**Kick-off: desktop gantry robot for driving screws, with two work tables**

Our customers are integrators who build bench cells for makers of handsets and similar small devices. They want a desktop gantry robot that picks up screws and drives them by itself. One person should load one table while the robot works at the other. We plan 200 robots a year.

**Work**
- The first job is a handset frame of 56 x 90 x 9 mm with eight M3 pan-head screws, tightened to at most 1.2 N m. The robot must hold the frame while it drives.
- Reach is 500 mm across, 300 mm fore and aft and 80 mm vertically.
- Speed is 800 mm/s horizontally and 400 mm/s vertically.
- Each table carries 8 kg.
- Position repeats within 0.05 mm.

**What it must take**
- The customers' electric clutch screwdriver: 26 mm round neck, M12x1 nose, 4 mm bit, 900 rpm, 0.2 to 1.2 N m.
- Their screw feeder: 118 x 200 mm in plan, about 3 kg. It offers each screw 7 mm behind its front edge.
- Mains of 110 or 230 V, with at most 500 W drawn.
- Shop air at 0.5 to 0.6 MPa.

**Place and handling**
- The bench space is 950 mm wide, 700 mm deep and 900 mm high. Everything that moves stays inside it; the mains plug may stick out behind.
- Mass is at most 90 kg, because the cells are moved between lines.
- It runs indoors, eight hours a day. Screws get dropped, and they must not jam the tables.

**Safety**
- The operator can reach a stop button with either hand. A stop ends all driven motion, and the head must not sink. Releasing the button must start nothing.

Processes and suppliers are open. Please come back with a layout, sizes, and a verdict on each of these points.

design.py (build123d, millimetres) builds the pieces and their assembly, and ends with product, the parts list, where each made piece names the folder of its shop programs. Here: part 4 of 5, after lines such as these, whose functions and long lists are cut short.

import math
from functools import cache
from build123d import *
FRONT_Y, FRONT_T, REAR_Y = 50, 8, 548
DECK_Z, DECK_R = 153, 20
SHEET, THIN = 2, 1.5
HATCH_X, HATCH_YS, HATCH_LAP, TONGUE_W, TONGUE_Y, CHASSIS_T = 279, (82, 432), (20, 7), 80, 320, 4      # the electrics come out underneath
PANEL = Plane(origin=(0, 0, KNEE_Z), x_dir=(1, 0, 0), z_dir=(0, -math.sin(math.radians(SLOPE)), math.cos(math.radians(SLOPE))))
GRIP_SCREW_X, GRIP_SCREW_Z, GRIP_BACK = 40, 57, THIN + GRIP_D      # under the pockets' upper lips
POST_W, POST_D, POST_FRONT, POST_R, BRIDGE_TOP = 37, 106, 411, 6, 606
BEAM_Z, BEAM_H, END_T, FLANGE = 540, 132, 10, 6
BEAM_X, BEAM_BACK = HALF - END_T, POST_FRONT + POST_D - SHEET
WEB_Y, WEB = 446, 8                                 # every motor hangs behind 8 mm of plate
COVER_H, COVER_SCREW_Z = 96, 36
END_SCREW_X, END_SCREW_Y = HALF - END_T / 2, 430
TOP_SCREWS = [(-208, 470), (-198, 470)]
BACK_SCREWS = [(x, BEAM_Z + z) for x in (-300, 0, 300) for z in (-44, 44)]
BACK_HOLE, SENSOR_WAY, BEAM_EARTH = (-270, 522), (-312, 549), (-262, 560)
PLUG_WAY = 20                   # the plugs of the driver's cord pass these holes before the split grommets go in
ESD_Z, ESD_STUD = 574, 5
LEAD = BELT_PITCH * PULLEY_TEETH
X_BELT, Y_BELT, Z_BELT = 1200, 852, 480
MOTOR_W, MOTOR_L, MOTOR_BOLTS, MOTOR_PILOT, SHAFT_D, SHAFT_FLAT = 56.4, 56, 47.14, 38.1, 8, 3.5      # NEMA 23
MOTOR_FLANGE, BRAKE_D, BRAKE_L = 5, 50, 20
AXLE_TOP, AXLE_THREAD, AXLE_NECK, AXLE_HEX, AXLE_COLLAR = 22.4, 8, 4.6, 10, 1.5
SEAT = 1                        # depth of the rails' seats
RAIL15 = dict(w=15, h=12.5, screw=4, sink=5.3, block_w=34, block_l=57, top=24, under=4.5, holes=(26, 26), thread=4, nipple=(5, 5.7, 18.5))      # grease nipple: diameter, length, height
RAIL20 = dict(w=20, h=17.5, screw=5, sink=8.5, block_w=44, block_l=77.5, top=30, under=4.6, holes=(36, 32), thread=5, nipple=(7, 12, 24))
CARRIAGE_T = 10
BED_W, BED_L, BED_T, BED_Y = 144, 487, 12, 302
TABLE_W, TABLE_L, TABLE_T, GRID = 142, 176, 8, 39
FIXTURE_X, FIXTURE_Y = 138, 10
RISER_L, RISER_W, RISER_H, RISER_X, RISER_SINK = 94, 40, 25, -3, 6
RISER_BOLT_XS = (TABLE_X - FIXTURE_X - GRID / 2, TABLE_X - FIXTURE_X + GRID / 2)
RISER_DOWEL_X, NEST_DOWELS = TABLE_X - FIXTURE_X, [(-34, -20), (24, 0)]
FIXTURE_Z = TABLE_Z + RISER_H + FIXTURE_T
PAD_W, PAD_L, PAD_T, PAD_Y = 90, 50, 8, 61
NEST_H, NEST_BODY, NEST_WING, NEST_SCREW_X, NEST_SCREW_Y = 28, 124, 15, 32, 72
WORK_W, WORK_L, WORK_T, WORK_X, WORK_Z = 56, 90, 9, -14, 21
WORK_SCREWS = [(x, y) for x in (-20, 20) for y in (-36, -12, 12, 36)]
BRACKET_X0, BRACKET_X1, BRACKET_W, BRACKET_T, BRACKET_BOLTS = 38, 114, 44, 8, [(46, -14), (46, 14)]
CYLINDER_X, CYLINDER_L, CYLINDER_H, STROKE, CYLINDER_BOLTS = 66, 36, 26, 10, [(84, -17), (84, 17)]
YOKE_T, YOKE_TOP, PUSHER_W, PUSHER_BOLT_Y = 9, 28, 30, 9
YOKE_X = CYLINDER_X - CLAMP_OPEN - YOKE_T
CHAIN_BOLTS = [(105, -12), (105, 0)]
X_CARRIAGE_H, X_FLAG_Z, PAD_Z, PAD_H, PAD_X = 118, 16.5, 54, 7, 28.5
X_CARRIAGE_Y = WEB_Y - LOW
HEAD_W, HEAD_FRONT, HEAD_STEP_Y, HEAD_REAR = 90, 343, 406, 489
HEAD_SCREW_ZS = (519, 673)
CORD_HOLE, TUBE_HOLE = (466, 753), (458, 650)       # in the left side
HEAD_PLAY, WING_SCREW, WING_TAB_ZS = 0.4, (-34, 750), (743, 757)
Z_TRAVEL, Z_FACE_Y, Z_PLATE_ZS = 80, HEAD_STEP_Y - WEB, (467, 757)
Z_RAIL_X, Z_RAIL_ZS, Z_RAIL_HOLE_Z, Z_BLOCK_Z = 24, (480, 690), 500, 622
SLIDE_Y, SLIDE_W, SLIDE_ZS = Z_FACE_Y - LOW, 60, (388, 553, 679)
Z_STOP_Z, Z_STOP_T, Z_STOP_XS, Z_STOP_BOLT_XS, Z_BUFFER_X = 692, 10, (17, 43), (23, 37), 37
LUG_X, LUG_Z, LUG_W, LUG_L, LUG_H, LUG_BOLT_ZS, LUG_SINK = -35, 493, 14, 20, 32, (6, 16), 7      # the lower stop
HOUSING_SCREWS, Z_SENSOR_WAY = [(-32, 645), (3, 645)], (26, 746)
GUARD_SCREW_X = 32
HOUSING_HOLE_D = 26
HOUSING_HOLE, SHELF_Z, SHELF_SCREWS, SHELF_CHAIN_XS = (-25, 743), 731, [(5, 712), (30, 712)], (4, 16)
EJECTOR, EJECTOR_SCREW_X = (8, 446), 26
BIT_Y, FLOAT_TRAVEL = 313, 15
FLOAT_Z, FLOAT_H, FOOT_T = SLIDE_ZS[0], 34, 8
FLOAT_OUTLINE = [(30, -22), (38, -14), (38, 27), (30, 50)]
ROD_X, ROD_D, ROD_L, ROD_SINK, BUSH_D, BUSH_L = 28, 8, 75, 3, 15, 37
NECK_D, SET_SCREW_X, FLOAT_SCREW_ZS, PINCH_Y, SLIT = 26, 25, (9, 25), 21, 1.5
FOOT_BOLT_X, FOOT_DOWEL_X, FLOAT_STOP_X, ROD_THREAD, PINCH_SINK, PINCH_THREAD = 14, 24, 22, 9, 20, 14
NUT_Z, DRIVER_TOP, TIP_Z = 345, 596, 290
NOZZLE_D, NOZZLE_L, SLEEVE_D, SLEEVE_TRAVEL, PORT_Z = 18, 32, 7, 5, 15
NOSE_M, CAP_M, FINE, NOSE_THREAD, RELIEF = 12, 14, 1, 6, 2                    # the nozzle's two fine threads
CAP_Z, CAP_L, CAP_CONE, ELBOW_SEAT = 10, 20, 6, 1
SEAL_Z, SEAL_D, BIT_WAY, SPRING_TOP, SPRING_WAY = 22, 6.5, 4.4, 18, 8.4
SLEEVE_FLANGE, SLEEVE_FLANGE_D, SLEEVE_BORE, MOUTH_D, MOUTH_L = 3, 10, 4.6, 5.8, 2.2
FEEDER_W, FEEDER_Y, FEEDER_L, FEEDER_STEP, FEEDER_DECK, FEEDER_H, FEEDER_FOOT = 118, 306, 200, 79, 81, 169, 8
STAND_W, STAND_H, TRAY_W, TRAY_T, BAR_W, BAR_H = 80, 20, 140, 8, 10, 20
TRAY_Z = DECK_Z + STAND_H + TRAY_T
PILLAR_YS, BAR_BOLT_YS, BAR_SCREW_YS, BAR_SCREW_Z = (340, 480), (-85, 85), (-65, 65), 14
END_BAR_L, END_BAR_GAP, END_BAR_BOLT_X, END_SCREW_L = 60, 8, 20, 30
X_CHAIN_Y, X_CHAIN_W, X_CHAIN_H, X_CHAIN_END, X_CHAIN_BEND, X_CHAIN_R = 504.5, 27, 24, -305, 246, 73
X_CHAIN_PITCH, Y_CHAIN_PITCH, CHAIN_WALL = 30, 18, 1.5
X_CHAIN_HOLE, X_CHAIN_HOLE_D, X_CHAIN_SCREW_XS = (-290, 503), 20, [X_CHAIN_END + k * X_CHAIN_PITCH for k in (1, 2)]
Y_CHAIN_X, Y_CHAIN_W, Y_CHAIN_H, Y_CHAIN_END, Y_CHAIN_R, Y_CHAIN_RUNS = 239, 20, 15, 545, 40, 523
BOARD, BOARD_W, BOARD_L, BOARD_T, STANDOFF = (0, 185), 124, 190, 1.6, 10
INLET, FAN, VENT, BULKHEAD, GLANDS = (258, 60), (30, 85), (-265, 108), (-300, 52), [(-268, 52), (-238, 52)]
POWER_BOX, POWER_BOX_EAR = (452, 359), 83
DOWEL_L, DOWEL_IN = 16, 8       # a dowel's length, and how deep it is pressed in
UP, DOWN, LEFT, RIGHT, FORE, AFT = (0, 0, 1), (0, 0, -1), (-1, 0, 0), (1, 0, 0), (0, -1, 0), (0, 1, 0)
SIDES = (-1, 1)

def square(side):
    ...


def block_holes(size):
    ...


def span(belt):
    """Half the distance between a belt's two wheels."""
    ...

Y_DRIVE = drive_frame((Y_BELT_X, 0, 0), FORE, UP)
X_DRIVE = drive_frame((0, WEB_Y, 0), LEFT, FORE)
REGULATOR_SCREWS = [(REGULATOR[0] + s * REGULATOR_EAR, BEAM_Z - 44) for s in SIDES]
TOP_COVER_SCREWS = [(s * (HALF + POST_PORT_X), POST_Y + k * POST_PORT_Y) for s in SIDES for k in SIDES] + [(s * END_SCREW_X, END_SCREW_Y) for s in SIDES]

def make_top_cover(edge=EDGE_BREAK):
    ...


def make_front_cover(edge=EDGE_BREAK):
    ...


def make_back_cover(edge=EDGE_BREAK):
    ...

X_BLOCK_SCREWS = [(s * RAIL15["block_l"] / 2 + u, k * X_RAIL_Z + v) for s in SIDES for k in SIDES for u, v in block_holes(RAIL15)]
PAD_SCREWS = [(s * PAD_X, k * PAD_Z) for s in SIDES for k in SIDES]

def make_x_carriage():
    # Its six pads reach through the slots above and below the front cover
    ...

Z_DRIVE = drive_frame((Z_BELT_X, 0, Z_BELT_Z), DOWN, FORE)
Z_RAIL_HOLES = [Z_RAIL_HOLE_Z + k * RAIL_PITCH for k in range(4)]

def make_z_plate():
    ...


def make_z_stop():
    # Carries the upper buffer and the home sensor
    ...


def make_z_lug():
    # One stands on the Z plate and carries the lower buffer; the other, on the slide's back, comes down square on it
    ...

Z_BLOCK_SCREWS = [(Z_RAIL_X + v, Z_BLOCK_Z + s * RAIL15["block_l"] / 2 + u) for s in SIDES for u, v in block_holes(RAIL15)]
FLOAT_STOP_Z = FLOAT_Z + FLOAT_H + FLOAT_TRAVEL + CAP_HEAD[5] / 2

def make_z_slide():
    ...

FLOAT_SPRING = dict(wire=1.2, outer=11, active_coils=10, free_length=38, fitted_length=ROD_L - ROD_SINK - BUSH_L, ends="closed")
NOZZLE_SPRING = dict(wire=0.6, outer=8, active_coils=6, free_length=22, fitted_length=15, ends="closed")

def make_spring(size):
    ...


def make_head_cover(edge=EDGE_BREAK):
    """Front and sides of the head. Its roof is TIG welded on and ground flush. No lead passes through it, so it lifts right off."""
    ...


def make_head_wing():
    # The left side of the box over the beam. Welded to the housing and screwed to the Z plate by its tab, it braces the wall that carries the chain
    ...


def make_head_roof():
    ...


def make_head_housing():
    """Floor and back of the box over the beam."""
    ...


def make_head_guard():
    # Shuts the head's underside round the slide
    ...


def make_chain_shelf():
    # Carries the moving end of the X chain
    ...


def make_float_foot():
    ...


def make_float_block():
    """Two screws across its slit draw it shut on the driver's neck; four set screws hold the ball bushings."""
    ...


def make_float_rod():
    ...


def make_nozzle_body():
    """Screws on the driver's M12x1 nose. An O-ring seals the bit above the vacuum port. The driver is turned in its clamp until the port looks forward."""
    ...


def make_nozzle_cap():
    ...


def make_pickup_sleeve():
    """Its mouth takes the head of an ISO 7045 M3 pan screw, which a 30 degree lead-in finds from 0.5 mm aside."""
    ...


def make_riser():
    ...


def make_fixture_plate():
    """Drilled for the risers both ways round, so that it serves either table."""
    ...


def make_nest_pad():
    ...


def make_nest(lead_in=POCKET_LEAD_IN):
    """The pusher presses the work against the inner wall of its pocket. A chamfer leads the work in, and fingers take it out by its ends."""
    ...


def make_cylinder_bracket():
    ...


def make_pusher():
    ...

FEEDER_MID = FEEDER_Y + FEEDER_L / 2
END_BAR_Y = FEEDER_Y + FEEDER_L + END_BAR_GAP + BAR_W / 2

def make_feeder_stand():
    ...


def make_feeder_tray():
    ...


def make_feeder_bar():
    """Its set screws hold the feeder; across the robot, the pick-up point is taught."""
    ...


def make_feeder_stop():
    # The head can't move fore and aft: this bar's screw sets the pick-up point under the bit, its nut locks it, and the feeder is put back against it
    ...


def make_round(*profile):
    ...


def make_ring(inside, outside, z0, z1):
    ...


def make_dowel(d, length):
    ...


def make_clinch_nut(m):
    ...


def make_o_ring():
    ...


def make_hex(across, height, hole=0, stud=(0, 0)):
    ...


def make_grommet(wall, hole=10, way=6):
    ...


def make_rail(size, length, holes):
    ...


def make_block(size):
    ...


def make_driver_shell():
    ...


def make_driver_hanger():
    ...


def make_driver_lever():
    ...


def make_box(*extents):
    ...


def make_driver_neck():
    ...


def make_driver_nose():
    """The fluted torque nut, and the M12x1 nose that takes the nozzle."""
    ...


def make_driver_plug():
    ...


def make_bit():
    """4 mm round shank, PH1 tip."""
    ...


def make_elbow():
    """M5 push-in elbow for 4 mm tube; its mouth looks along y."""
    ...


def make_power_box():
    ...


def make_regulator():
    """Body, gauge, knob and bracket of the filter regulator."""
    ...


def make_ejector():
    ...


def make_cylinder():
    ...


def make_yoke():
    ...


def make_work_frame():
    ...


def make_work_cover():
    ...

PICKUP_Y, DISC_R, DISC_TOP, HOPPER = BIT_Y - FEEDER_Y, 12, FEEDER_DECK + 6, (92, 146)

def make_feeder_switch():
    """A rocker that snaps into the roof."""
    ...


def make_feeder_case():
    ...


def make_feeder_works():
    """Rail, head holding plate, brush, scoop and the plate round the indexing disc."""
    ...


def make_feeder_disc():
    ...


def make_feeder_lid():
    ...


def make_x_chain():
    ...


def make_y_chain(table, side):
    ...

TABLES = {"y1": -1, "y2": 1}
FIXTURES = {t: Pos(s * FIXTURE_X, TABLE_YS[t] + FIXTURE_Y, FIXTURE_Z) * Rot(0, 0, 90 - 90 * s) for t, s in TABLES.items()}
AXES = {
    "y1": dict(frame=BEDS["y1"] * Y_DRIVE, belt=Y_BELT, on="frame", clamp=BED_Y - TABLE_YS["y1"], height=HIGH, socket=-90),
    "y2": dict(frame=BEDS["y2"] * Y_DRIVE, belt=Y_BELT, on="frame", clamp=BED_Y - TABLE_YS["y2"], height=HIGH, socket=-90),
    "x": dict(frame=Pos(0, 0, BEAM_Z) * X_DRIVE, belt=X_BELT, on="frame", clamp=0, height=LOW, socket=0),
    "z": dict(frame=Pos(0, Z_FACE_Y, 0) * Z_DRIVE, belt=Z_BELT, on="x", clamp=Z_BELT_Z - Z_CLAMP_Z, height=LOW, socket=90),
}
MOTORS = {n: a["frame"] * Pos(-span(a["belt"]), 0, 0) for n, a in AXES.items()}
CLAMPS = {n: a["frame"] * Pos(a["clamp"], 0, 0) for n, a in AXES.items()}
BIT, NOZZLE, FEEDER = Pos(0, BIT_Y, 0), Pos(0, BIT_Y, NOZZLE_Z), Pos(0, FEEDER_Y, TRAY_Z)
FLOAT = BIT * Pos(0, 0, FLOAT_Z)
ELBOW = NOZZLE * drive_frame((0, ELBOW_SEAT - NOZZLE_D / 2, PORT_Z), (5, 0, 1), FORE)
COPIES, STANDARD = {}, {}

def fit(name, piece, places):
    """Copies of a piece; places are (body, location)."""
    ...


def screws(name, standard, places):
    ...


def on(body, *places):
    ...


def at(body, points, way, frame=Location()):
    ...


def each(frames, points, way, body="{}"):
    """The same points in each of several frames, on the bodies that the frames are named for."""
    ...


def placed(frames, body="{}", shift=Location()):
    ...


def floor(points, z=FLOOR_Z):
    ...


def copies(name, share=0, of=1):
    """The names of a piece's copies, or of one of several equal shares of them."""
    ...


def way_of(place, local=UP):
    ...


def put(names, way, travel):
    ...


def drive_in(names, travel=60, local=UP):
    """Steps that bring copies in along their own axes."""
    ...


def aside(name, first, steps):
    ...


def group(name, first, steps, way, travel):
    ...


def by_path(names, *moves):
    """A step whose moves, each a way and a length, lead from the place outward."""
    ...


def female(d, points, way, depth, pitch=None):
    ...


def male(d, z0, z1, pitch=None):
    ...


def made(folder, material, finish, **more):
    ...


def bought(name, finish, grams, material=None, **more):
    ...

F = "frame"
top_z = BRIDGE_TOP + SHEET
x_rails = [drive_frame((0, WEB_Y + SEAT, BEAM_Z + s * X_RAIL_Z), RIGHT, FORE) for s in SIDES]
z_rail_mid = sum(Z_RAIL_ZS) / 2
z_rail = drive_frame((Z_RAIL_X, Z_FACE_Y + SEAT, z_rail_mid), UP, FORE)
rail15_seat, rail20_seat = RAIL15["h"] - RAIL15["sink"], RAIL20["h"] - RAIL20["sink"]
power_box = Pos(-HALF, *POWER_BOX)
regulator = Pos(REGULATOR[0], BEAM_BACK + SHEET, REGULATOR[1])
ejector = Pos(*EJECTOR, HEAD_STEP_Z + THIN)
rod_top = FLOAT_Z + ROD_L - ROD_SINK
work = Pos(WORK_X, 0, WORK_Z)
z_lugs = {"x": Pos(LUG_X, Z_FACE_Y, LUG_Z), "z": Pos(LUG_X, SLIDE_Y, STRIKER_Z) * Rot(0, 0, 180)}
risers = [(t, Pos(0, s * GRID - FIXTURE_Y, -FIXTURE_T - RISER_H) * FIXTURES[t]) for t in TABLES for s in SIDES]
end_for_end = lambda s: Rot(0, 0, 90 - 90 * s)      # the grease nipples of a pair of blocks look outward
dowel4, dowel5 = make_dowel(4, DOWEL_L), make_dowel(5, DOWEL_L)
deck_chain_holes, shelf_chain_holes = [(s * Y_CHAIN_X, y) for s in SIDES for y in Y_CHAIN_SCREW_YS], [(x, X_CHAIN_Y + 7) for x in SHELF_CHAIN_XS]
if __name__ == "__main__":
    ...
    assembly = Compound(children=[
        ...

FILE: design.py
        *fit("X block", make_block(RAIL15), on("x", *[rail * Pos(s * RAIL15["block_l"] / 2, 0, 0) * end_for_end(s) for s in SIDES for rail in x_rails])),  # X block
        *fit("X carriage", make_x_carriage(), on("x", Pos(0, X_CARRIAGE_Y, BEAM_Z))),  # X carriage
        *screws("X block screw", "ISO4762 M4x10", at("x", [(x, X_CARRIAGE_Y - CARRIAGE_T + 4.4, BEAM_Z + z) for x, z in X_BLOCK_SCREWS], FORE)),  # X block screw
        *fit("Front cover", make_front_cover(), on(F, Pos(0, POST_FRONT, BEAM_Z))),  # Front cover
        *fit("Back cover", make_back_cover(), on(F, Pos(0, BEAM_BACK, BEAM_Z))),  # Back cover
        *fit("Top cover", make_top_cover(), on(F, Pos(0, 0, BRIDGE_TOP))),  # Top cover
        *screws("Cover screw", "ISO7380 M4x10", at(F, [(s * END_SCREW_X, POST_FRONT - SHEET, BEAM_Z + k * COVER_SCREW_Z) for s in SIDES for k in SIDES], FORE)
                + at(F, [(x, BEAM_BACK + SHEET, z) for x, z in BACK_SCREWS], AFT) + at(F, floor(TOP_COVER_SCREWS, top_z), UP)),  # Cover screw
        *screws("Top screw", "ISO7380 M3x8", at(F, floor(TOP_SCREWS, top_z), UP)),  # Top screw
        *fit("Cover grommet", make_grommet(SHEET, PLUG_WAY), at(F, [(BACK_HOLE[0], BEAM_BACK + SHEET, BACK_HOLE[1])], AFT)),  # Cover grommet
        *fit("Regulator", make_regulator(), on(F, regulator)),  # Regulator
        *fit("Filter bowl", make_round((0, -80), (14, -80), (14, -20), (0, -20)), on(F, regulator * Pos(0, 22, 0))),  # Filter bowl
        *fit("Drain cap", make_round((0, -87), (11, -87), (14, -85), (14, -80), (0, -80)), on(F, regulator * Pos(0, 22, 0))),  # Drain cap
        *screws("Regulator screw", "ISO4762 M4x10", at(F, [(x, BEAM_BACK + SHEET + 2, z) for x, z in REGULATOR_SCREWS], AFT)),  # Regulator screw
        *fit("Power box", make_power_box(), on(F, power_box)),  # Power box
        *fit("Power box plug", make_round((2.6, 0), (8, 0), (8, 8), (5, 13), (2.6, 13)), on(F, power_box * Pos(22, 14, 77))),  # Power box plug
        *screws("Power box screw", "ISO4762 M4x10", at(F, [(3, 0, s * POWER_BOX_EAR) for s in SIDES], RIGHT, power_box)),  # Power box screw
        *fit("Z plate", make_z_plate(), on("x", Pos(0, Z_FACE_Y, 0))),  # Z plate
        *fit("Z plate dowel", dowel4, at("x", [(0, Z_FACE_Y + 16.5, BEAM_Z + s * PAD_Z) for s in SIDES], FORE)),  # Z plate dowel
        *screws("Z plate screw", "ISO4762 M4x12", at("x", [(x, Z_FACE_Y + 4.2 + SEAT, BEAM_Z + z) for x, z in PAD_SCREWS], FORE)),  # Z plate screw
        *fit("Z rail", make_rail(RAIL15, Z_RAIL_ZS[1] - Z_RAIL_ZS[0], [z - z_rail_mid for z in Z_RAIL_HOLES]), on("x", z_rail)),  # Z rail
        *screws("Z rail screw", "ISO4762 M4x14", at("x", [(z - z_rail_mid, 0, rail15_seat) for z in Z_RAIL_HOLES], UP, z_rail)),  # Z rail screw
        *fit("Z block", make_block(RAIL15), on("z", *[z_rail * Pos(Z_BLOCK_Z - z_rail_mid - s * RAIL15["block_l"] / 2, 0, 0) * end_for_end(-s) for s in SIDES])),  # Z block
        *fit("Z stop", make_z_stop(), on("x", Pos(0, Z_FACE_Y, Z_STOP_Z))),  # Z stop
        *screws("Z stop screw", "ISO4762 M4x16", at("x", [(x, HEAD_STEP_Y, Z_STOP_Z + Z_STOP_T / 2) for x in Z_STOP_BOLT_XS], AFT)),  # Z stop screw
        *fit("Z slide", make_z_slide(), on("z", Pos(0, SLIDE_Y, 0))),  # Z slide
        *screws("Z block screw", "ISO4762 M4x10", at("z", [(x, SLIDE_Y - CARRIAGE_T + 4.4, z) for x, z in Z_BLOCK_SCREWS], FORE)),  # Z block screw
        *fit("Z lug", make_z_lug(), list(z_lugs.items())),  # Z lug
        *screws("Lug screw", "ISO4762 M4x20", each(z_lugs, [(0, LUG_SINK - LUG_L, z) for z in LUG_BOLT_ZS], FORE)),  # Lug screw
        *fit("Head housing", make_head_housing(), on("x", Pos())),  # Head housing
        *fit("Housing nut", make_clinch_nut(4), at("x", [(x, HEAD_STEP_Y + THIN, z) for x, z in HOUSING_SCREWS + [WING_SCREW]], AFT)),  # Housing nut
        *screws("Housing screw", "ISO4762 M4x8", at("x", [(x, Z_FACE_Y + 4.4, z) for x, z in HOUSING_SCREWS + [WING_SCREW]], FORE)),  # Housing screw
        *fit("Small housing nut", make_clinch_nut(3), at("x", [(s * EJECTOR_SCREW_X, 0, -THIN) for s in SIDES], DOWN, ejector) + at("x", [(x, HEAD_REAR - THIN, z) for x, z in SHELF_SCREWS], FORE)),  # Small housing nut
        *fit("Housing grommet", make_grommet(THIN, HOUSING_HOLE_D, HOUSING_HOLE_D - 4), at("x", [(HOUSING_HOLE[0], HEAD_REAR, HOUSING_HOLE[1])], AFT)),  # Housing grommet
        *fit("Ejector", make_ejector(), on("x", ejector)),  # Ejector
        *screws("Ejector screw", "ISO7380 M3x6", at("x", [(s * EJECTOR_SCREW_X, 0, 3) for s in SIDES], UP, ejector)),  # Ejector screw
        *fit("Chain shelf", make_chain_shelf(), on("x", Pos())),  # Chain shelf
        *fit("Shelf nut", make_clinch_nut(3), at("x", floor(shelf_chain_holes, SHELF_Z - SHEET), DOWN)),  # Shelf nut
        *screws("Shelf screw", "ISO7380 M3x6", at("x", [(x, HEAD_REAR + SHEET, z) for x, z in SHELF_SCREWS], AFT)),  # Shelf screw
        *fit("Head cover", make_head_cover(), on("x", Pos())),  # Head cover
        *fit("Head wing", make_head_wing(), on("x", Pos())),  # Head wing
        *fit("Head roof", make_head_roof(), on("x", Pos())),  # Head roof
        *screws("Head cover screw", "ISO7380 M3x6", [p for s in SIDES for p in at("x", [(s * HEAD_W / 2, HEAD_STEP_Y - WEB / 2, z) for z in HEAD_SCREW_ZS], (s, 0, 0))]),  # Head cover screw
        *fit("Head grommet", make_grommet(THIN), at("x", [(-HEAD_W / 2, *TUBE_HOLE)], LEFT)),  # Head grommet
        *fit("Cord grommet", make_grommet(THIN, PLUG_WAY), at("x", [(-HEAD_W / 2, *CORD_HOLE)], LEFT)),  # Cord grommet
        *fit("Head guard", make_head_guard(), on("x", Pos(0, 0, Z_PLATE_ZS[0]))),  # Head guard
        *screws("Guard screw", "ISO7380 M3x6", at("x", [(s * GUARD_SCREW_X, Z_FACE_Y + WEB / 2, Z_PLATE_ZS[0] - THIN) for s in SIDES], DOWN)),  # Guard screw
        *fit("Float foot", make_float_foot(), on("z", FLOAT)),  # Float foot
        *fit("Foot dowel", dowel4, at("z", [(s * FOOT_DOWEL_X, SLIDE_Y - CARRIAGE_T / 2, FLOAT_Z + DOWEL_IN) for s in SIDES], DOWN)),  # Foot dowel
        *screws("Foot screw", "ISO4762 M4x16", at("z", [(s * FOOT_BOLT_X, SLIDE_Y - CARRIAGE_T / 2, FLOAT_Z - FOOT_T + 4.4) for s in SIDES], DOWN)),  # Foot screw
        *fit("Float rod", make_float_rod(), on("z", *[FLOAT * Pos(s * ROD_X, 0, -ROD_SINK) for s in SIDES])),  # Float rod
        *screws("Rod screw", "ISO10642 M4x12", at("z", [(s * ROD_X, 0, -FOOT_T) for s in SIDES], DOWN, FLOAT)),  # Rod screw
        *fit("Float spring", make_spring(FLOAT_SPRING), on("z", *[FLOAT * Pos(s * ROD_X, 0, BUSH_L) for s in SIDES])),  # Float spring
        *fit("Spring washer", make_ring(4.3, 12, 0, 1), on("z", *[Pos(s * ROD_X, BIT_Y, rod_top) for s in SIDES])),  # Spring washer
        *screws("Spring screw", "ISO4762 M4x8", at("z", [(s * ROD_X, BIT_Y, rod_top + 1) for s in SIDES], UP)),  # Spring screw
        *screws("Float stop screw", "ISO4762 M5x8", at("z", [(FLOAT_STOP_X, SLIDE_Y - CARRIAGE_T, FLOAT_STOP_Z)], FORE)),  # Float stop screw
        *fit("Float block", make_float_block(), on("float", FLOAT)),  # Float block
        *fit("Ball bushing", make_ring(ROD_D + 0.02, BUSH_D, 0, BUSH_L), on("float", *[FLOAT * Pos(s * ROD_X, 0, 0) for s in SIDES])),  # Ball bushing
        *screws("Bushing set screw", "ISO4026 M5x12", at("float", [(s * SET_SCREW_X, -12 - math.sqrt((BUSH_D / 2) ** 2 - (ROD_X - SET_SCREW_X - 1.9) ** 2), z) for s in SIDES for z in FLOAT_SCREW_ZS], FORE, FLOAT)),  # Bushing set screw
        *screws("Pinch screw", "ISO4762 M5x30", at("float", [(PINCH_SINK - FLOAT_OUTLINE[1][0], PINCH_Y, z) for z in FLOAT_SCREW_ZS], LEFT, FLOAT)),  # Pinch screw
        *fit("Driver shell", make_driver_shell(), on("float", BIT)),  # Driver shell
        *fit("Driver lever", make_driver_lever(), on("float", BIT)),  # Driver lever
        *fit("Driver switch", make_box(-6, 6, -20.5, -16, 532, 558), on("float", BIT)),  # Driver switch
        *fit("Driver neck", make_driver_neck(), on("float", BIT)),  # Driver neck
        *fit("Driver nose", make_driver_nose(), on("float", BIT)),  # Driver nose
        *fit("Driver plug", make_driver_plug(), on("float", BIT)),  # Driver plug
        *fit("Driver hanger", make_driver_hanger(), on("float", BIT)),  # Driver hanger
        *fit("Bit", make_bit(), on("bit", BIT)),  # Bit
        *fit("Nozzle body", make_nozzle_body(), on("float", NOZZLE)),  # Nozzle body
        *fit("Bit seal", make_o_ring(), on("float", NOZZLE * Pos(0, 0, SEAL_Z))),  # Bit seal
        *fit("Nozzle spring", make_spring(NOZZLE_SPRING), on("float", NOZZLE * Pos(0, 0, SLEEVE_FLANGE))),  # Nozzle spring
        *fit("Pickup sleeve", make_pickup_sleeve(), on("sleeve", NOZZLE)),  # Pickup sleeve
        *fit("Nozzle cap", make_nozzle_cap(), on("float", NOZZLE)),  # Nozzle cap
        *fit("Vacuum elbow", make_elbow(), on("float", ELBOW)),  # Vacuum elbow
        *fit("Riser", make_riser(), risers),  # Riser
        *fit("Riser dowel", make_dowel(5, 40), [(t, riser * Pos(RISER_DOWEL_X, 0, (RISER_H - 40) / 2)) for t, riser in risers]),  # Riser dowel
        *fit("Fixture plate", make_fixture_plate(), placed(FIXTURES)),  # Fixture plate
        *screws("Riser screw", "ISO4762 M5x35", [p for t in TABLES for s in SIDES for p in at(t, [(x, 0, -RISER_SINK) for x in RISER_BOLT_XS], UP, Pos(0, s * GRID - FIXTURE_Y, 0) * FIXTURES[t])]),  # Riser screw
        *fit("Nest pad", make_nest_pad(), [(t, FIXTURES[t] * Rot(0, 0, turn) * Pos(0, PAD_Y, 0)) for t in TABLES for turn in (0, 180)]),  # Nest pad
        *fit("Nest", make_nest(), placed(FIXTURES)),  # Nest
        *fit("Nest dowel", dowel4, each(FIXTURES, floor(NEST_DOWELS, -DOWEL_IN), UP)),  # Nest dowel
        *screws("Nest screw", "ISO7380 M4x20", each(FIXTURES, [(s * NEST_SCREW_X, k * NEST_SCREW_Y, NEST_WING - 3) for s in SIDES for k in SIDES], UP)),  # Nest screw
        *fit("Cylinder bracket", make_cylinder_bracket(), placed(FIXTURES)),  # Cylinder bracket
        *screws("Bracket screw", "ISO4762 M4x12", each(FIXTURES, floor(BRACKET_BOLTS, BRACKET_T - 4.4), UP)),  # Bracket screw
        *fit("Cylinder", make_cylinder(), placed(FIXTURES)),  # Cylinder
        *fit("Cylinder yoke", make_yoke(), placed(FIXTURES, "{} clamp")),  # Cylinder yoke
        *screws("Cylinder screw", "ISO4762 M3x30", each(FIXTURES, floor(CYLINDER_BOLTS, BRACKET_T + CYLINDER_H - 3.4), UP)),  # Cylinder screw
        *fit("Pusher", make_pusher(), placed(FIXTURES, "{} clamp")),  # Pusher
        *screws("Pusher screw", "ISO4762 M3x12", each(FIXTURES, [(YOKE_X + YOKE_T / 2, s * PUSHER_BOLT_Y, YOKE_TOP + 6) for s in SIDES], UP, "{} clamp")),  # Pusher screw
        *fit("Work frame", make_work_frame(), placed(FIXTURES, shift=work)),  # Work frame
        *fit("Work cover", make_work_cover(), placed(FIXTURES, shift=work)),  # Work cover
        *fit("Feeder stand", make_feeder_stand(), on(F, Pos(0, FEEDER_MID, DECK_Z + STAND_H / 2))),  # Feeder stand
        *fit("Feeder tray", make_feeder_tray(), on(F, Pos(0, FEEDER_MID, TRAY_Z))),  # Feeder tray
        *screws("Tray screw", "ISO10642 M5x40", at(F, [(0, y, TRAY_Z) for y in PILLAR_YS], UP)),  # Tray screw
        *fit("Feeder bar", make_feeder_bar(), on(F, *[Pos(s * (TRAY_W - BAR_W) / 2, FEEDER_MID, TRAY_Z) for s in SIDES])),  # Feeder bar
        *fit("Feeder stop", make_feeder_stop(), on(F, Pos(0, END_BAR_Y, TRAY_Z))),  # Feeder stop
        *screws("Bar screw", "ISO4762 M4x16", at(F, [(s * (TRAY_W - BAR_W) / 2, FEEDER_MID + y, TRAY_Z - TRAY_T) for s in SIDES for y in BAR_BOLT_YS]
                                                 + [(s * END_BAR_BOLT_X, END_BAR_Y, TRAY_Z - TRAY_T) for s in SIDES], DOWN)),  # Bar screw
        *screws("Feeder stop screw", f"ISO4762 M5x{END_SCREW_L}", at(F, [(0, FEEDER_Y + FEEDER_L + END_SCREW_L, TRAY_Z + BAR_SCREW_Z)], AFT)),  # Feeder stop screw
        *fit("Feeder stop nut", make_hex(8, 4.7, 5), at(F, [(0, END_BAR_Y + BAR_W / 2, TRAY_Z + BAR_SCREW_Z)], AFT)),  # Feeder stop nut
        *screws("Feeder set screw", "ISO4026 M5x10", [p for s in SIDES for p in at(F, [(s * (FEEDER_W / 2 + 10), FEEDER_MID + y, TRAY_Z + BAR_SCREW_Z) for y in BAR_SCREW_YS], (s, 0, 0))]),  # Feeder set screw
        *fit("Feeder case", make_feeder_case(), on(F, FEEDER)),  # Feeder case
        *fit("Feeder works", make_feeder_works(), on(F, FEEDER)),  # Feeder works
        *fit("Feeder disc", make_feeder_disc(), on(F, FEEDER * Pos(0, PICKUP_Y + DISC_R, 0))),  # Feeder disc
        *fit("Feeder lid", make_feeder_lid(), on(F, FEEDER)),  # Feeder lid
        *fit("Feeder switch", make_feeder_switch(), on(F, FEEDER)),  # Feeder switch
        *fit("X chain", make_x_chain(), on(F, Pos(0, X_CHAIN_Y, 0))),  # X chain
        *fit("Left chain", make_y_chain("y1", -1), on(F, Pos(-Y_CHAIN_X, 0, 0) * Rot(0, 0, 90))),  # Left chain
        *fit("Right chain", make_y_chain("y2", 1), on(F, Pos(Y_CHAIN_X, 0, 0) * Rot(0, 0, 90))),  # Right chain
        *screws("Chain screw", "ISO7380 M3x8", at(F, [(x, X_CHAIN_Y - 7, top_z + CHAIN_WALL) for x in X_CHAIN_SCREW_XS], UP)),  # Chain screw
        *screws("Short chain screw", "ISO7380 M3x6", at(F, floor(deck_chain_holes, DECK_Z + CHAIN_WALL), UP) + at("x", floor(shelf_chain_holes, SHELF_Z + CHAIN_WALL), UP)),  # Short chain screw
        *screws("Chain end screw", "ISO4762 M3x16", [p for t, s in TABLES.items() for p in at(t, [(x, s * y, BRACKET_T) for x, y in CHAIN_BOLTS], UP, FIXTURES[t])]),  # Chain end screw

        *fit("Chain end nut", make_hex(5.5, 4, 3), [p for t, s in TABLES.items() for p in at(t, [(x, s * y, -3) for x, y in CHAIN_BOLTS], DOWN, FIXTURES[t])]),  # Chain end nut
    ])

    AL, PROFILE, STEEL, WHITE, SATIN = "aluminium 6061-T6", "aluminium 6063-T6", "steel DC01", "#e6e6ea paint", "aluminium"
    GUIDE20, GUIDE15 = "linear guide HGH20CA, rail with two blocks", "linear guide EGH15CA, rail EGR15U with two blocks"
    STEPPER, CLAMP_CYLINDER = "stepper motor NEMA 23, 56 mm, 1.2 N m, 3 A, 48 V, 8 mm shaft, flange tapped M5", "twin-rod air cylinder, 10 mm bore, 10 mm stroke, 0.5 MPa"
    BRAKED_STEPPER = STEPPER + ", with a flat power-off brake 24 V 6 W, 0.6 N m"      # it holds 63 N at the belt against the slide's 21 N
    motor_threads = female(5, floor(square(MOTOR_BOLTS), 0), UP, MOTOR_FLANGE)
    DRIVER = "electric clutch screwdriver, DC gear motor 30 V 48 W, 0.2 to 1.2 N m, 900 rpm, with its 4 mm bit"
    FEEDER_UNIT, AIR_UNIT = "rotary-disc screw feeder M1.5 to M5, 24 V 12 W", "air filter regulator with gauge, 0.05 to 0.85 MPa"
    STOP_UNIT, KEYPAD_UNIT, POWER_UNIT = "emergency stop button 22 mm, 2 NC, 24 V 3 A", "membrane keypad with 4-digit display, 5 V 0.5 W", "screwdriver power unit 110 or 230 V to 30 V, 60 W, double insulated"
    block_threads = lambda size: female(size["thread"], [(u, v, size["top"]) for u, v in block_holes(size)], UP, 6)
    panel_nut = lambda d, height, pitch, grams: bought(f"panel nut M{d}x{pitch}", "zinc steel", grams, "steel", threads=female(d, [(0, 0, height)], UP, height, pitch))
    chain = lambda name, grams: bought(name, "#1c1c1e plastic", grams, "PA6", flexible=True)
    belt = lambda length: bought(f"endless timing belt HTD {length}-3M-15, polyurethane with steel cords", "black rubber", length * 0.04, "rubber")
    lamp = lambda name, colour: bought(name, colour + " plastic", 12, "PC", threads=male(16, 0, -14, 1))
    pieces = {
        "Base plate": made("base_plate", AL, SATIN), "Cross member": made("cross_member", AL, SATIN), "Pillar": made("pillar", AL, SATIN),
        "Front member": made("front_member", AL, SATIN), "Post cap": made("post_cap", STEEL, WHITE), "Z lug": made("z_lug", AL, SATIN), "Feeder stop": made("feeder_stop", AL, SATIN),
        "Left side plate": made("left_side_plate", AL, SATIN), "Right side plate": made("right_side_plate", AL, SATIN),
        "Left post": made("left_post", PROFILE, "#4d4d50 anodised aluminium"), "Right post": made("right_post", PROFILE, "#4d4d50 anodised aluminium"),
        "Front plate": made("front_plate", AL, WHITE), "Deck": made("deck", STEEL, WHITE), "Slot lip": made("slot_lip", STEEL, WHITE), "Rear panel": made("rear_panel", STEEL, WHITE),
        "Console face": made("console_face", STEEL, WHITE), "Grip tray": made("grip_tray", STEEL, WHITE),
        "Left cheek": made("left_cheek", STEEL, WHITE), "Right cheek": made("right_cheek", STEEL, WHITE),
        "Chassis": made("chassis", "mild steel S235", "zinc steel"), "Motion board": made("motion_board", "FR4", "green"),
        "Y bed": made("y_bed", AL, SATIN), "Y carrier": made("y_carrier", AL, SATIN), "Y stop": made("y_stop", AL, SATIN), "Saddle": made("saddle", AL, SATIN),
        "Strip spacer": made("strip_spacer", AL, SATIN), "Cover strip": made("cover_strip", AL, WHITE), "Table": made("table", AL, SATIN),
        "Idler axle": made("idler_axle", "stainless steel 303", "stainless steel", threads=male(6, -2, -AXLE_THREAD)),
        "Bearing spacer": made("bearing_spacer", "stainless steel 303", "stainless steel"),
        "Tall belt clamp": made("tall_belt_clamp", AL, SATIN), "Low belt clamp": made("low_belt_clamp", AL, SATIN), "Belt jaw": made("belt_jaw", AL, SATIN),
        "Flag": made("flag", STEEL, "zinc steel"),
        "Beam": made("beam", PROFILE, WHITE, threads=female(6, [(X_DRIVE * Pos(span(X_BELT), 0, 0)).position], FORE, WEB)),
        "Left end plate": made("left_end_plate", AL, SATIN), "Right end plate": made("right_end_plate", AL, SATIN),
        "Front cover": made("front_cover", STEEL, WHITE), "Back cover": made("back_cover", STEEL, WHITE), "Top cover": made("top_cover", STEEL, WHITE),
        "X carriage": made("x_carriage", AL, SATIN), "Z stop": made("z_stop", AL, SATIN), "Z slide": made("z_slide", AL, SATIN),
        "Z plate": made("z_plate", AL, SATIN, threads=female(6, [(Z_DRIVE * Pos(span(Z_BELT), 0, 0)).position], FORE, WEB)),
        "Head housing": made("head_housing", STEEL, WHITE), "Head cover": made("head_cover", STEEL, WHITE), "Head roof": made("head_roof", STEEL, WHITE),
        "Head wing": made("head_wing", STEEL, WHITE),
        "Chain shelf": made("chain_shelf", STEEL, "zinc steel"), "Head guard": made("head_guard", STEEL, WHITE),
        "Float spring": made("float_spring", "spring steel", "blackened steel"),
        "Nozzle spring": made("nozzle_spring", "stainless steel 304", "stainless steel"),
        "Float foot": made("float_foot", AL, SATIN), "Float block": made("float_block", AL, SATIN), "Float rod": made("float_rod", "hardened shaft steel", "steel"),
        "Nozzle body": made("nozzle_body", "stainless steel 303", "stainless steel", threads=male(14, CAP_Z - RELIEF, 0, 1) + female(12, [(0, 0, NOZZLE_L)], UP, 6, 1)),
        "Nozzle cap": made("nozzle_cap", "stainless steel 303", "stainless steel", threads=female(14, [(0, 0, CAP_Z)], UP, CAP_Z - RELIEF, 1)),
        "Pickup sleeve": made("pickup_sleeve", "phosphor bronze", "bronze"),
        "Riser": made("riser", "phenolic laminate", "#b3142c plastic"), "Nest pad": made("nest_pad", "phenolic laminate", "#a52a28 plastic"),
        "Nest": made("nest", "acetal (POM)", "#1e1e20 plastic"), "Fixture plate": made("fixture_plate", AL, SATIN),
        "Cylinder bracket": made("cylinder_bracket", AL, SATIN), "Pusher": made("pusher", AL, SATIN),
        "Feeder stand": made("feeder_stand", PROFILE, SATIN), "Feeder tray": made("feeder_tray", AL, SATIN), "Feeder bar": made("feeder_bar", AL, SATIN),

        **{name: {"bought": standard} for name, standard in STANDARD.items()},
        "Bushing set screw": {"bought": STANDARD["Bushing set screw"], "finish": "blackened steel"},
        **{name + " dowel": {"bought": f"ISO2338 4x{DOWEL_L}"} for name in ("Table", "Z plate", "Web", "Saddle", "Foot", "Nest")}, "Riser dowel": {"bought": "ISO2338 5x40"},
        **{name: {"bought": f"ISO2338 5x{DOWEL_L}"} for name in ("Base dowel", "Bed dowel", "Side dowel", "Post dowel", "Bridge dowel", "Console pin")},
        "Feeder stop nut": {"bought": "ISO4032 M5"}, "Housing nut": {"bought": "CLINCH M4"}, "E-clip": {"bought": "DIN6799 4"}, "Bit seal": {"bought": "ORING 4x1.5"},
        **{name: {"bought": "CLINCH M3"} for name in ("Deck nut", "Small housing nut", "Shelf nut")}, "Earth stud": {"bought": "STUD M4x10"},
        "Chain end nut": {"bought": "ISO10511 M3"}, "Inlet nut": {"bought": "ISO10511 M3"}, "Fan nut": {"bought": "ISO10511 M4"}, "Earth nut": {"bought": "ISO10511 M4"},
        "Earth washer": bought("serrated lock washer DIN 6798 A 4.3", "zinc steel", 0.2, "steel"),
        "Inner ring": {"bought": "BEARING 686"}, "Outer ring": {"bought": "BEARING 686"},
        "Spring washer": bought("large washer ISO 7093 M4", "zinc steel", 0.8, "steel"),
        "Foot": bought("rubber machine foot 40 x 12 with M8 stud", "black rubber", 30, threads=male(8, 0, 10)),
        "Buffer": bought("polyurethane buffer 15 x 12, 90 Shore A, with M4 stud", "black rubber", 4, threads=male(4, 0, -6)),
        "Y buffer": bought("polyurethane buffer 12 x 12, 90 Shore A, with M4 stud", "black rubber", 3, threads=male(4, 0, -6)),
        "Z buffer": bought("polyurethane buffer 10 x 12, 90 Shore A, with M4 stud", "black rubber", 2, threads=male(4, 0, -6)),
        "Stop pin": bought("hexagon stop pin 7 x 8 with M4 stud", "zinc steel", 3, "steel", threads=male(4, 0, -6)),
        "Console standoff": bought("hexagon standoff M4 x 30, male and female", "zinc steel", 8, "steel", threads=male(4, 0, 1 - FRONT_T) + female(4, [(0, 0, FRONT_Y - GRIP_BACK)], UP, 12)),
        "Blanking plug": bought("snap-in blanking plug for an 8 mm hole", "#e6e6ea plastic", 0.3, "TPE"),
        "Standoff": bought("hexagon standoff M3 x 10, male and female", "brass", 2, "brass", threads=male(3, 0, -CHASSIS_T) + female(3, [(0, 0, STANDOFF)], UP, 8)),
        "ESD socket": bought("ESD earth socket 4 mm with M4 stud", "chrome", 4, "brass", threads=male(4, 0, -ESD_STUD)),
        "Earth lug": bought("ring terminal M4 for the earth wire", "tin", 0.5, "copper"),
        "Cover grommet": bought("split rubber grommet 6 x 20 x 2", "black rubber", 2, "rubber"), "Cord grommet": bought("split rubber grommet 6 x 20 x 1.5", "black rubber", 2, "rubber"),
        "Head grommet": bought("rubber grommet 6 x 10 x 1.5", "black rubber", 1, "rubber"),
        "Housing grommet": bought("rubber grommet 22 x 26 x 1.5", "black rubber", 2, "rubber"),
        "Y rail": bought(GUIDE20, "steel", 1025, "steel"), "Y block": bought(GUIDE20, "steel", 300, "steel", threads=block_threads(RAIL20)),
        "X rail": bought(GUIDE15, "steel", 795, "steel"), "X block": bought(GUIDE15, "steel", 150, "steel", threads=block_threads(RAIL15)),
        "Z rail": bought(GUIDE15, "steel", 263, "steel"), "Z block": bought(GUIDE15, "steel", 150, "steel", threads=block_threads(RAIL15)),
        "Ball bushing": bought("linear ball bushing of medium length, 8 x 15 x 37", "steel", 26, "steel"),
        "Motor": bought(STEPPER, "blackened steel", 685, "steel", threads=motor_threads), "Motor shaft": bought(STEPPER, "steel", 15, "steel"),
        "Z motor": bought(BRAKED_STEPPER, "blackened steel", 885, "steel", threads=motor_threads), "Z motor shaft": bought(BRAKED_STEPPER, "steel", 15, "steel"),
        "Pulley": bought("timing pulley HTD 3M, 20 teeth, for a 15 mm belt, bore 8", SATIN, 16, "aluminium", threads=female(4, [(9, 0, -2)], RIGHT, 9 - SHAFT_D / 2)),
        "Idler": bought("toothed idler HTD 3M, 20 teeth, for a 15 mm belt, bored for two 686 bearings", SATIN, 8, "aluminium"),
        "X belt": belt(X_BELT), "Y belt": belt(Y_BELT), "Z belt": belt(Z_BELT),
        "Home sensor": bought("slotted optical sensor 24 V 15 mA, NPN, slot 6 wide and 9 deep", "black plastic", 10, "PC"),
        "Stop button": bought(STOP_UNIT, "black plastic", 35, "PA6", threads=male(22, 0, -14, 1)), "Stop mushroom": bought(STOP_UNIT, "#cc0a28 plastic", 8, "PC"),
        "Start button": lamp("square push button 16 mm, green, 24 V 3 A", "#12996a"), "Red button": lamp("square push button 16 mm, red, 24 V 3 A", "#cc0a30"),
        "Green lamp": lamp("pilot lamp 16 mm, green, 24 V 0.5 W", "#0c9a66"), "Amber lamp": lamp("pilot lamp 16 mm, amber, 24 V 0.5 W", "#e2671c"),
        "Red lamp": lamp("pilot lamp 16 mm, red, 24 V 0.5 W", "#b01838"),
        "Indicator": bought("panel indicator 8 mm, red, 24 V 0.3 W", "#6e4a50 plastic", 4, "PC", threads=male(8, 0, -9, 0.75)),
        "Stop button nut": panel_nut(22, 4, 1, 7), "Button nut": panel_nut(16, 3, 1, 3), "Lamp nut": panel_nut(16, 3, 1, 3), "Socket nut": panel_nut(16, 3, 1, 3),
        "Indicator nut": panel_nut(8, 2.5, 0.75, 1), "Gland nut": panel_nut(12, 3, 1.5, 2), "Feeder socket nut": panel_nut(12, 3, 1, 2),
        "Keypad": bought(KEYPAD_UNIT, "#9aa6bd plastic", 45, "PC"), "Display": bought(KEYPAD_UNIT, "#26262c plastic", 3, "PC"),
        "Motor supply": bought("enclosed power supply 110 or 230 V to 48 V, 7.3 A, 350 W, with terminal cover and feet", SATIN, 760, "aluminium"),
        "Control supply": bought("enclosed power supply 110 or 230 V to 24 V, 4.5 A, 108 W, with terminal cover and feet", SATIN, 340, "aluminium"),
        "Stepper drive": bought("microstepping drive 20 to 80 V, 4.2 A peak", "black plastic", 280, "aluminium"),
        "Stop relay": bought("mini contactor relay with force-guided contacts, 24 V 3 W coil, 3 NO 16 A at 230 V AC or 48 V DC, 1 NC, finger-safe", "grey plastic", 220, "PA6"),
        "Mains block": bought("finger-safe terminal block for live, neutral and earth, 250 V 16 A", "grey plastic", 40, "PA6"),
        "Valve manifold": bought("manifold with a 3/2 normally closed dump valve and three 5/2 solenoid valves, 24 V 2.5 W each", SATIN, 540, "aluminium"),
        "Ejector": bought("vacuum ejector with filter and vacuum switch, 24 V", "grey plastic", 90, "PA6"),
        "Mains inlet": bought("IEC C14 inlet with switch, 6.3 A fuse and filter, 250 V", "black plastic", 70, "PA6"),
        "Fan": bought("fan 80 x 25, 24 V 2 W", "black plastic", 80, "PBT"),
        "Socket": bought("keyed panel socket GX16, 4 pins, for the pendant", "chrome", 14, "zinc", threads=male(16, 0, -12, 1)),
        "Feeder socket": bought("keyed panel socket GX12, 3 pins, for the feeder", "chrome", 9, "zinc", threads=male(12, 0, -12, 1)),
        "Bulkhead union": bought("push-in bulkhead union for 6 mm tube", "chrome", 20, "brass", threads=male(16, 0, -12, 1)),
        "Gland": bought("cable gland M12x1.5", "black plastic", 4, "PA6", threads=male(12, 0, -12, 1.5)),
        "Regulator": bought(AIR_UNIT, SATIN, 240, "aluminium"), "Filter bowl": bought(AIR_UNIT, "#19191b plastic", 30, "PC"), "Drain cap": bought(AIR_UNIT, "#c8c8c8 plastic", 5, "PC"),
        "Power box": bought(POWER_UNIT, "#a4a6a6 plastic", 420, "ABS"), "Power box plug": bought(POWER_UNIT, "black plastic", 15, "PVC"),
        "Driver shell": bought(DRIVER, "#5b9bd5 plastic", 300, "PC"), "Driver lever": bought(DRIVER, "black plastic", 8, "PC"), "Driver switch": bought(DRIVER, "#3cb6dc plastic", 2, "PC"),
        "Driver neck": bought(DRIVER, "steel", 110, "steel"), "Driver plug": bought(DRIVER, "black plastic", 25, "PVC"), "Bit": bought(DRIVER, "steel", 7, "steel"),
        "Driver hanger": bought(DRIVER, "chrome", 1, "steel"),
        "Driver nose": bought(DRIVER, "blackened steel", 50, "steel", threads=male(12, NUT_Z, NUT_Z - 4.5, 1)),
        "Vacuum elbow": bought("push-in swivel elbow M5 for 4 mm tube", "chrome", 5, "brass", threads=male(5, 0, -3)),
        "Cylinder": bought(CLAMP_CYLINDER, SATIN, 95, "aluminium"),
        "Cylinder yoke": bought(CLAMP_CYLINDER, SATIN, 30, "aluminium", threads=female(3, [(YOKE_X + YOKE_T / 2, s * PUSHER_BOLT_Y, YOKE_TOP) for s in SIDES], UP, 8)),
        "Work frame": bought("the work: a handset's frame", SATIN, 40, "aluminium", prop=True), "Work cover": bought("the work: a handset's inner cover", "black plastic", 9, "ABS", prop=True),
        "Feeder case": bought(FEEDER_UNIT, "#dcdce0 paint", 2650, "steel"), "Feeder works": bought(FEEDER_UNIT, "stainless steel", 380, "stainless steel"),
        "Feeder disc": bought(FEEDER_UNIT, "steel", 30, "stainless steel"), "Feeder lid": bought(FEEDER_UNIT, "#38383a plastic", 20, "PC"), "Feeder switch": bought(FEEDER_UNIT, "black plastic", 5, "PC"),
        "X chain": chain("drag chain 24 x 27, 30 mm pitch, with snap-open bars and end brackets", 270),
        "Left chain": chain("drag chain 15 x 20, 18 mm pitch, with end brackets, left table", 95),
        "Right chain": chain("drag chain 15 x 20, 18 mm pitch, with end brackets, right table", 95),
    }
    pieces["Y bed"]["threads"] = female(6, [(Y_DRIVE * Pos(span(Y_BELT), 0, 0)).position], UP, BED_T)

    bodies = {}
    for name, places in COPIES.items():
        for copy, (body, _) in zip(copies(name), places):
            bodies.setdefault(body, []).append(copy)

    motors = list(zip(copies("Motor") + copies("Z motor"), copies("Motor shaft") + copies("Z motor shaft")))

    def drive_steps(k):
        """Motor and idler of the k-th axis."""
        name, n = list(AXES)[k], k + 1
        out, back = way_of(MOTORS[name]), way_of(MOTORS[name], DOWN)
        (inner1, inner2), (outer1, outer2) = copies("Inner ring", k, 4), copies("Outer ring", k, 4)
        return [*group(f"{name} motor", list(motors[k]), put(f"Pulley-{n}", out, 30) + drive_in([f"Pulley set screw-{n}"], 30), back, 100),
                *drive_in(copies("Motor screw", k, 4)), *put(f"Idler axle-{n}", out, 60),
                *group(f"{name} idler", f"Idler-{n}", put([inner1, outer1], back, 10) + put(f"Bearing spacer-{n}", out, 20) + put([inner2, outer2], out, 10), out, 60),
                *drive_in([f"E-clip-{n}"], 14, LEFT)]

    def belt_steps(k, belt_copy, clamp_copy):
        """The belt is looped on its wheels with the motor slid in. The open clamp is laid on its back and the jaw in its teeth; the jaw's screws pass over the other run.
        Then the motor is drawn back to 50 N in each run: plucked, the free run rings at 31 Hz on X, 45 Hz on Y and 84 Hz on Z."""
        clamp = CLAMPS[list(AXES)[k]]
        inward, out = way_of(clamp, FORE), way_of(clamp)
        return [{"put": [belt_copy], "in_place": "wound"}, *put(clamp_copy, out, 50), *by_path(f"Belt jaw-{k + 1}", (inward, 4), (out, 50)), *by_path(copies("Jaw screw", k, 4), (inward, 14), (out, 50))]

    flag_steps = lambda k: drive_in([f"Flag-{k + 1}"], 20) + drive_in(copies("Flag screw", k, 4), 20)
    sensor_steps = lambda k: drive_in([f"Home sensor-{k + 1}"], 20) + drive_in(copies("Sensor screw", k, 4), 30)
    earth_steps = lambda n, fastener: [step for copy in (f"Earth washer-{n}", f"Earth lug-{n}", fastener) for step in drive_in([copy], 30)]
    y_stop_steps = lambda k: drive_in(copies("Y buffer", k, 4) + [f"Stop pin-{k + 1}"], 20)

    def bed_steps(k):
        n = k + 1
        return [aside(f"bed {n}", f"Y bed-{n}", [
            *put(f"Y rail-{n}", UP, 30), *drive_in(copies("Y rail screw", k, 2)), *[step for block in copies("Y block", k, 2) for step in put(block, AFT, 450)],
            *drive_steps(k), *belt_steps(k, f"Y belt-{n}", f"Tall belt clamp-{n}"),
            *group(f"carrier {n}", f"Y carrier-{n}", flag_steps(k) + drive_in(copies("Saddle dowel", k, 2), 20), UP, 40),
            *drive_in(copies("Y block screw", k, 2)), *drive_in(copies("Clamp screw", k, 4)),
            *group(f"front stop {n}", f"Y stop-{2 * n - 1}", y_stop_steps(2 * k) + sensor_steps(k), UP, 60),
            *group(f"rear stop {n}", f"Y stop-{2 * n}", y_stop_steps(2 * k + 1), UP, 60), *drive_in(copies("Y stop screw", k, 2), 90)]),
            *by_path(f"@bed {n}", (UP, 10), (AFT, 520))]

    def post_steps(k, name, way):
        """A post has its dowels pressed in on the bench, and comes from the side."""
        dowels = drive_in(copies("Post dowel", k, 2) + copies("Bridge dowel", k, 2), 20)
        return [*group(name.lower(), f"{name}-1", dowels + put(f"Post cap-{k + 1}", DOWN, 10) + drive_in(copies("Post cap screw", k, 2), 20), way, 20),
                *by_path(copies("Post screw", k, 2), (-Vector(way), 40), (UP, 80), (FORE, 480)), *earth_steps(6 + k, f"Post earth screw-{k + 1}")]

    def end_plate_steps(k, name, way, more):
        return group(name.lower(), f"{name}-1", drive_in([f"Buffer-{1 + k}", f"Stop pin-{5 + k}"], 20) + more, way, 30)

    one_by_one = lambda names: [step for copy in names for step in drive_in([copy])]
    panel_out, panel_in = list(PANEL.z_dir), list(-PANEL.z_dir)
    order = [
        {"put": ["Base plate-1"]}, *drive_in(copies("Base dowel"), 20), *put(copies("Foot"), DOWN, 30),
        *group("front member", "Front member-1", drive_in(copies("Bed dowel", 0, 2), 20), UP, 80),
        *group("cross member", "Cross member-1", drive_in(copies("Bed dowel", 1, 2) + copies("Side dowel"), 20), UP, 80),
        *put("Left side plate-1", LEFT, 30), *put("Right side plate-1", RIGHT, 30),
        *drive_in(copies("Base screw"), 40), *drive_in(copies("Side plate screw"), 30), *put(copies("Pillar"), UP, 110), *drive_in(copies("Pillar screw"), 40),
        # The beam hangs on the left post's dowels, and the right post closes up on it
        *post_steps(0, "Left post", LEFT),
        *group("beam", "Beam-1", [
            *drive_in(copies("Web dowel"), 20), *put(copies("X rail"), FORE, 60), *drive_in(copies("X rail screw")), *put(copies("X block", 0, 2), RIGHT, 400), *put(copies("X block", 1, 2), RIGHT, 400),
            *end_plate_steps(0, "Left end plate", LEFT, sensor_steps(2)), *end_plate_steps(1, "Right end plate", RIGHT, []),
            *drive_in(copies("Beam screw"), 30), *earth_steps(5, "Earth screw-5")], RIGHT, 20),
        *one_by_one(copies("End plate screw", 0, 2)), *post_steps(1, "Right post", RIGHT), *one_by_one(copies("End plate screw", 1, 2)), *put("ESD socket-1", RIGHT, 20),
        # The electrics go in while the base is open, and are wired from above
        *group("electrics", "Chassis-1", [
            *put(["Motor supply-1", "Control supply-1", *copies("Stepper drive"), *copies("Standoff")], UP, 60),
            *put("Motion board-1", UP, 30), *put(copies("Unit screw") + copies("Board screw"), UP, 60), *earth_steps(4, "Earth screw-4")], DOWN, 70),
        *drive_in(copies("Chassis screw"), 30),
        *put(["Valve manifold-1", "Stop relay-1", "Mains block-1"], UP, 140), *put(copies("Manifold screw"), UP, 150), *[step for n in (1, 2, 3) for step in earth_steps(n, f"Earth screw-{n}")],
        *group("front plate", "Front plate-1", drive_in(copies("Console pin"), 20, DOWN) + drive_in(copies("Console standoff"), 20), FORE, 40), *drive_in(copies("Front plate screw")),
        *bed_steps(0), *bed_steps(1), *drive_in(copies("Bed screw"), 80),
        *group("rear panel", "Rear panel-1", [
            *put(["Earth stud-1", "Mains inlet-1", "Bulkhead union-1", "Socket-1", "Feeder socket-1", *copies("Gland")], AFT, 45), *drive_in(copies("Inlet screw"), 20),
            *put(["Fan-1", "Feeder socket nut-1", *copies("Socket nut"), *copies("Gland nut")], FORE, 40), *drive_in(copies("Fan screw"), 45),
            *put([*copies("Inlet nut"), *copies("Fan nut")], FORE, 40), *earth_steps(8, "Earth nut-1")], AFT, 60),
        *drive_in(copies("Rear panel screw"), 30),
        aside("deck", "Deck-1", [
            *put(copies("Slot lip"), UP, 20),
            *put(["Earth stud-2", *copies("Green lamp"), *copies("Amber lamp"), *copies("Red lamp"), *copies("Blanking plug")], UP, 45),
            *put([*copies("Deck nut"), *copies("Lamp nut")], DOWN, 140), *earth_steps(9, "Earth nut-2")]), *by_path("@deck", (UP, 145), (AFT, 520)),
        *drive_in(copies("Skirt screw")),
        *group("console", "Console face-1", [
            *put("Left cheek-1", LEFT, 40), *put("Right cheek-1", RIGHT, 40), *put(copies("Grip tray"), AFT, 60),
            *put(["Keypad-1", "Display-1"], panel_out, 30), *put(copies("Stop button") + copies("Stop mushroom"), panel_out, 60),
            *put(copies("Start button") + copies("Red button") + copies("Indicator"), panel_out, 40),
            *put(copies("Stop button nut") + copies("Button nut") + copies("Indicator nut"), panel_in, 70)], FORE, 60),
        *drive_in(copies("Console screw"), 40),
        *put(copies("Saddle") + copies("Strip spacer"), UP, 40), *drive_in(copies("Saddle screw")), *put(copies("Cover strip"), UP, 30),
        *drive_in(copies("Strip screw")), *put(copies("Table"), UP, 30), *drive_in(copies("Table dowel")), *drive_in(copies("Table screw")),
        *drive_steps(2), *belt_steps(2, "X belt-1", "Low belt clamp-1"),
        *group("X carriage", "X carriage-1", flag_steps(2), FORE, 40), *drive_in(copies("X block screw")), *drive_in(copies("Clamp screw", 2, 4)),
        *put("Front cover-1", FORE, 30), *put("Back cover-1", AFT, 30), *put("Top cover-1", UP, 30), *drive_in(copies("Cover screw") + copies("Top screw"), 30), *put("Cover grommet-1", AFT, 20),
        *put(["Regulator-1", "Filter bowl-1", "Drain cap-1"], AFT, 60), *drive_in(copies("Regulator screw")),
        *put(["Power box-1", "Power box plug-1"], RIGHT, 40), *drive_in(copies("Power box screw")),
        *put("Z plate-1", FORE, 30), *drive_in(copies("Z plate dowel")), *drive_in(copies("Z plate screw")), *put("Z rail-1", FORE, 30), *drive_in(copies("Z rail screw")),
        *put("Z block-1", DOWN, 240), *put("Z block-2", DOWN, 180),
        *group("Z stop", "Z stop-1", drive_in(["Z buffer-1"], 20) + sensor_steps(3), FORE, 60), *drive_in(copies("Z stop screw")),
        *group("lower stop", "Z lug-1", drive_in(["Z buffer-2"], 20), FORE, 40), *drive_in(copies("Lug screw", 0, 2)), *drive_steps(3),
        *group("head housing", "Head housing-1", [
            *put("Head wing-1", LEFT, 40), *drive_in(copies("Housing nut") + copies("Small housing nut") + copies("Housing grommet") + copies("Head grommet"), 10),
            *put("Ejector-1", UP, 150), *drive_in(copies("Ejector screw"), 150),
            *group("chain shelf", "Chain shelf-1", drive_in(copies("Shelf nut"), 30), AFT, 40), *drive_in(copies("Shelf screw"))], AFT, 130),
        *drive_in(copies("Housing screw")), *belt_steps(3, "Z belt-1", "Low belt clamp-2"),
        *group("Z slide", "Z slide-1", drive_in(copies("Foot dowel") + ["Float stop screw-1"], 30) + put("Z lug-2", AFT, 30) + drive_in(copies("Lug screw", 1, 2), 30), FORE, 60),
        *drive_in(copies("Z block screw")), *drive_in(copies("Clamp screw", 3, 4)),
        *by_path("Flag-4", (DOWN, 14), (FORE, 40)), *drive_in(copies("Flag screw", 3, 4)), *put("Head guard-1", DOWN, 100), *drive_in(copies("Guard screw")),
        aside("float", "Float foot-1", [
            *put(copies("Float rod"), UP, 20), *drive_in(copies("Rod screw"), 20),
            *group("float block", "Float block-1", put(copies("Ball bushing"), UP, 50) + drive_in(copies("Bushing set screw"), 25), UP, 90),
            *put(copies("Float spring"), UP, 40), *put(copies("Spring washer"), UP, 10), *drive_in(copies("Spring screw"), 20),
            *put([f"Driver {name}-1" for name in ("shell", "lever", "switch", "neck", "nose", "plug", "hanger")] + ["Bit-1"], UP, 180), *drive_in(copies("Pinch screw")),
            *group("nozzle", "Nozzle body-1", [*put("Bit seal-1", UP, 20), *put("Nozzle spring-1", DOWN, 25), *put("Pickup sleeve-1", DOWN, 20), *put("Nozzle cap-1", DOWN, 35),
                                               *put("Vacuum elbow-1", FORE, 20)], DOWN, 60)]), *by_path("@float", (DOWN, 10), (FORE, 80)),
        *drive_in(copies("Foot screw"), 40),
        *put("Feeder stand-1", UP, 40), *group("feeder tray", "Feeder tray-1", put(copies("Feeder bar") + copies("Feeder stop"), UP, 20) + drive_in(copies("Bar screw"), 30), UP, 40),
        *drive_in(copies("Tray screw")), *by_path([f"Feeder {name}-1" for name in ("case", "works", "disc", "lid", "switch")], (UP, 13), (AFT, 260)),
        *group("feeder stop screw", "Feeder stop screw-1", put("Feeder stop nut-1", FORE, 30), AFT, 30), *drive_in(copies("Feeder set screw"), 30),
        *[step for n in range(1, 5) for step in group(f"riser {n}", f"Riser-{n}", drive_in([f"Riser dowel-{n}"], 50), UP, 40)],
        *[step for k in range(2) for step in group(f"fixture plate {k + 1}", f"Fixture plate-{k + 1}", drive_in(copies("Nest dowel", k, 2), 20), UP, 40)], *drive_in(copies("Riser screw")),
        *put(copies("Left chain") + copies("Right chain"), UP, 100), *put(copies("Cylinder bracket") + copies("Nest pad"), UP, 40), *drive_in(copies("Bracket screw") + copies("Chain end screw")),
        *drive_in(copies("Chain end nut"), 20),
        *put(copies("Nest"), UP, 40), *drive_in(copies("Nest screw")), *put(copies("Cylinder") + copies("Cylinder yoke"), UP, 40), *drive_in(copies("Cylinder screw")),
        *put(copies("Pusher"), UP, 30), *drive_in(copies("Pusher screw")), *put(copies("Work frame"), UP, 30), *put(copies("Work cover"), UP, 30),
        *put("X chain-1", AFT, 40), *drive_in(copies("Chain screw") + copies("Short chain screw"), 40), *drive_in(copies("Cord grommet"), 20),
        *group("head cover", "Head cover-1", put("Head roof-1", UP, 40), UP, 320), *drive_in(copies("Head cover screw"), 30),
    ]

    def slide(name, body, point, axis, low, high, **more):
        return {"name": name, "type": "slide", "on": body, "moves": name, "at": list(point), "axis": list(axis), "range": [low, high], **more}

    def hinge(name, body, place):
        return {"name": name, "type": "hinge", "on": body, "moves": name, "at": list(place.position), "axis": way_of(place)}

    belts = {"y1": "Y belt-1", "y2": "Y belt-2", "x": "X belt-1", "z": "Z belt-1"}
    pull = 2000 * math.pi / LEAD      # newtons at the belt for each N m at the motor
    hole = {t: (FIXTURES[t] * work * Pos(*WORK_SCREWS[1], 0)).position for t in TABLES}
    pick, seat = TRAY_Z + DISC_TOP + 1 - TIP_Z, FIXTURE_Z + WORK_Z + WORK_T - 0.5 - TIP_Z

    # Mains, 110 or 230 V, 6.3 A fuse and switch in the inlet's live core: inlet to the mains block, and from there three cores to each supply
    #   and two through the relay's first contact to the driver's power box, which is double insulated.
    # Earth, 1.5 mm2: the inlet's wire has its own screw in the base plate. From two more screws wires run to the mains block's earth terminal, the chassis,
    #   the deck, the rear panel, both posts and the beam. Each lug lies on a serrated washer, on a spot that is masked from the coat.
    #   The ESD socket is earthed through its bare thread in the right post.
    # 48 V, 7.3 A, from the motor supply through the relay's second contact: a pair of 1.5 mm2 to the two drives (4.2 A peak) of each side; four cores of 0.5 mm2 from each to its 3 A motor.
    # 30 V, 2 A, from the power box: the driver's cord, through the X chain. Start and clutch signals run between the box and the board.
    # 24 V, 4.5 A, from the control supply to the motion board, and from its plugs to four home sensors, the vacuum switch, the fan, the buttons and lamps,
    #   and the stop circuit. Every input comes in through an optocoupler.
    # Switched 24 V, 1.3 A, behind the stop buttons and the relay's third contact: the relay's coil, the dump valve, the three valves, the Z brake and the feeder's socket.
    # 5 V, 3 A, and 3.3 V, 0.8 A, made on the board: step, direction and enable of each drive, the keypad, the pendant's socket, the processor.
    # On the board, leads that differ in their pin-out differ in their plug's series or number of ways, so that none fits a socket where it does harm.
    # Stop circuit: the first contacts of both stop buttons lie in series on the coil's plus side, their second contacts on its minus side. A reset button pulls the relay in,
    #   and it holds itself by its third contact, so a mushroom that is released starts nothing. A stop cuts the 48 V, the screwdriver, the feeder and the step signals' 5 V,
    #   vents the clamps and lets the Z brake fall in. The relay's NC contact shows the processor a welded contact. The steppers run in open loop, with no encoder.
    # Air, 0.5 MPa: regulator to dump valve; behind it one valve for each clamp, and one for the ejector, which draws on the nozzle.
    BLACK, GREY, AIR, EARTH_WIRE, RED, YELLOW = "black rubber", "grey plastic", "#2f6fc0 plastic", "#8fb51e plastic", "#b8322c plastic", "#d8a816 plastic"
    inlet = lambda dx, dz=0: (INLET[0] + dx, REAR_Y - 34, INLET[1] + dz)
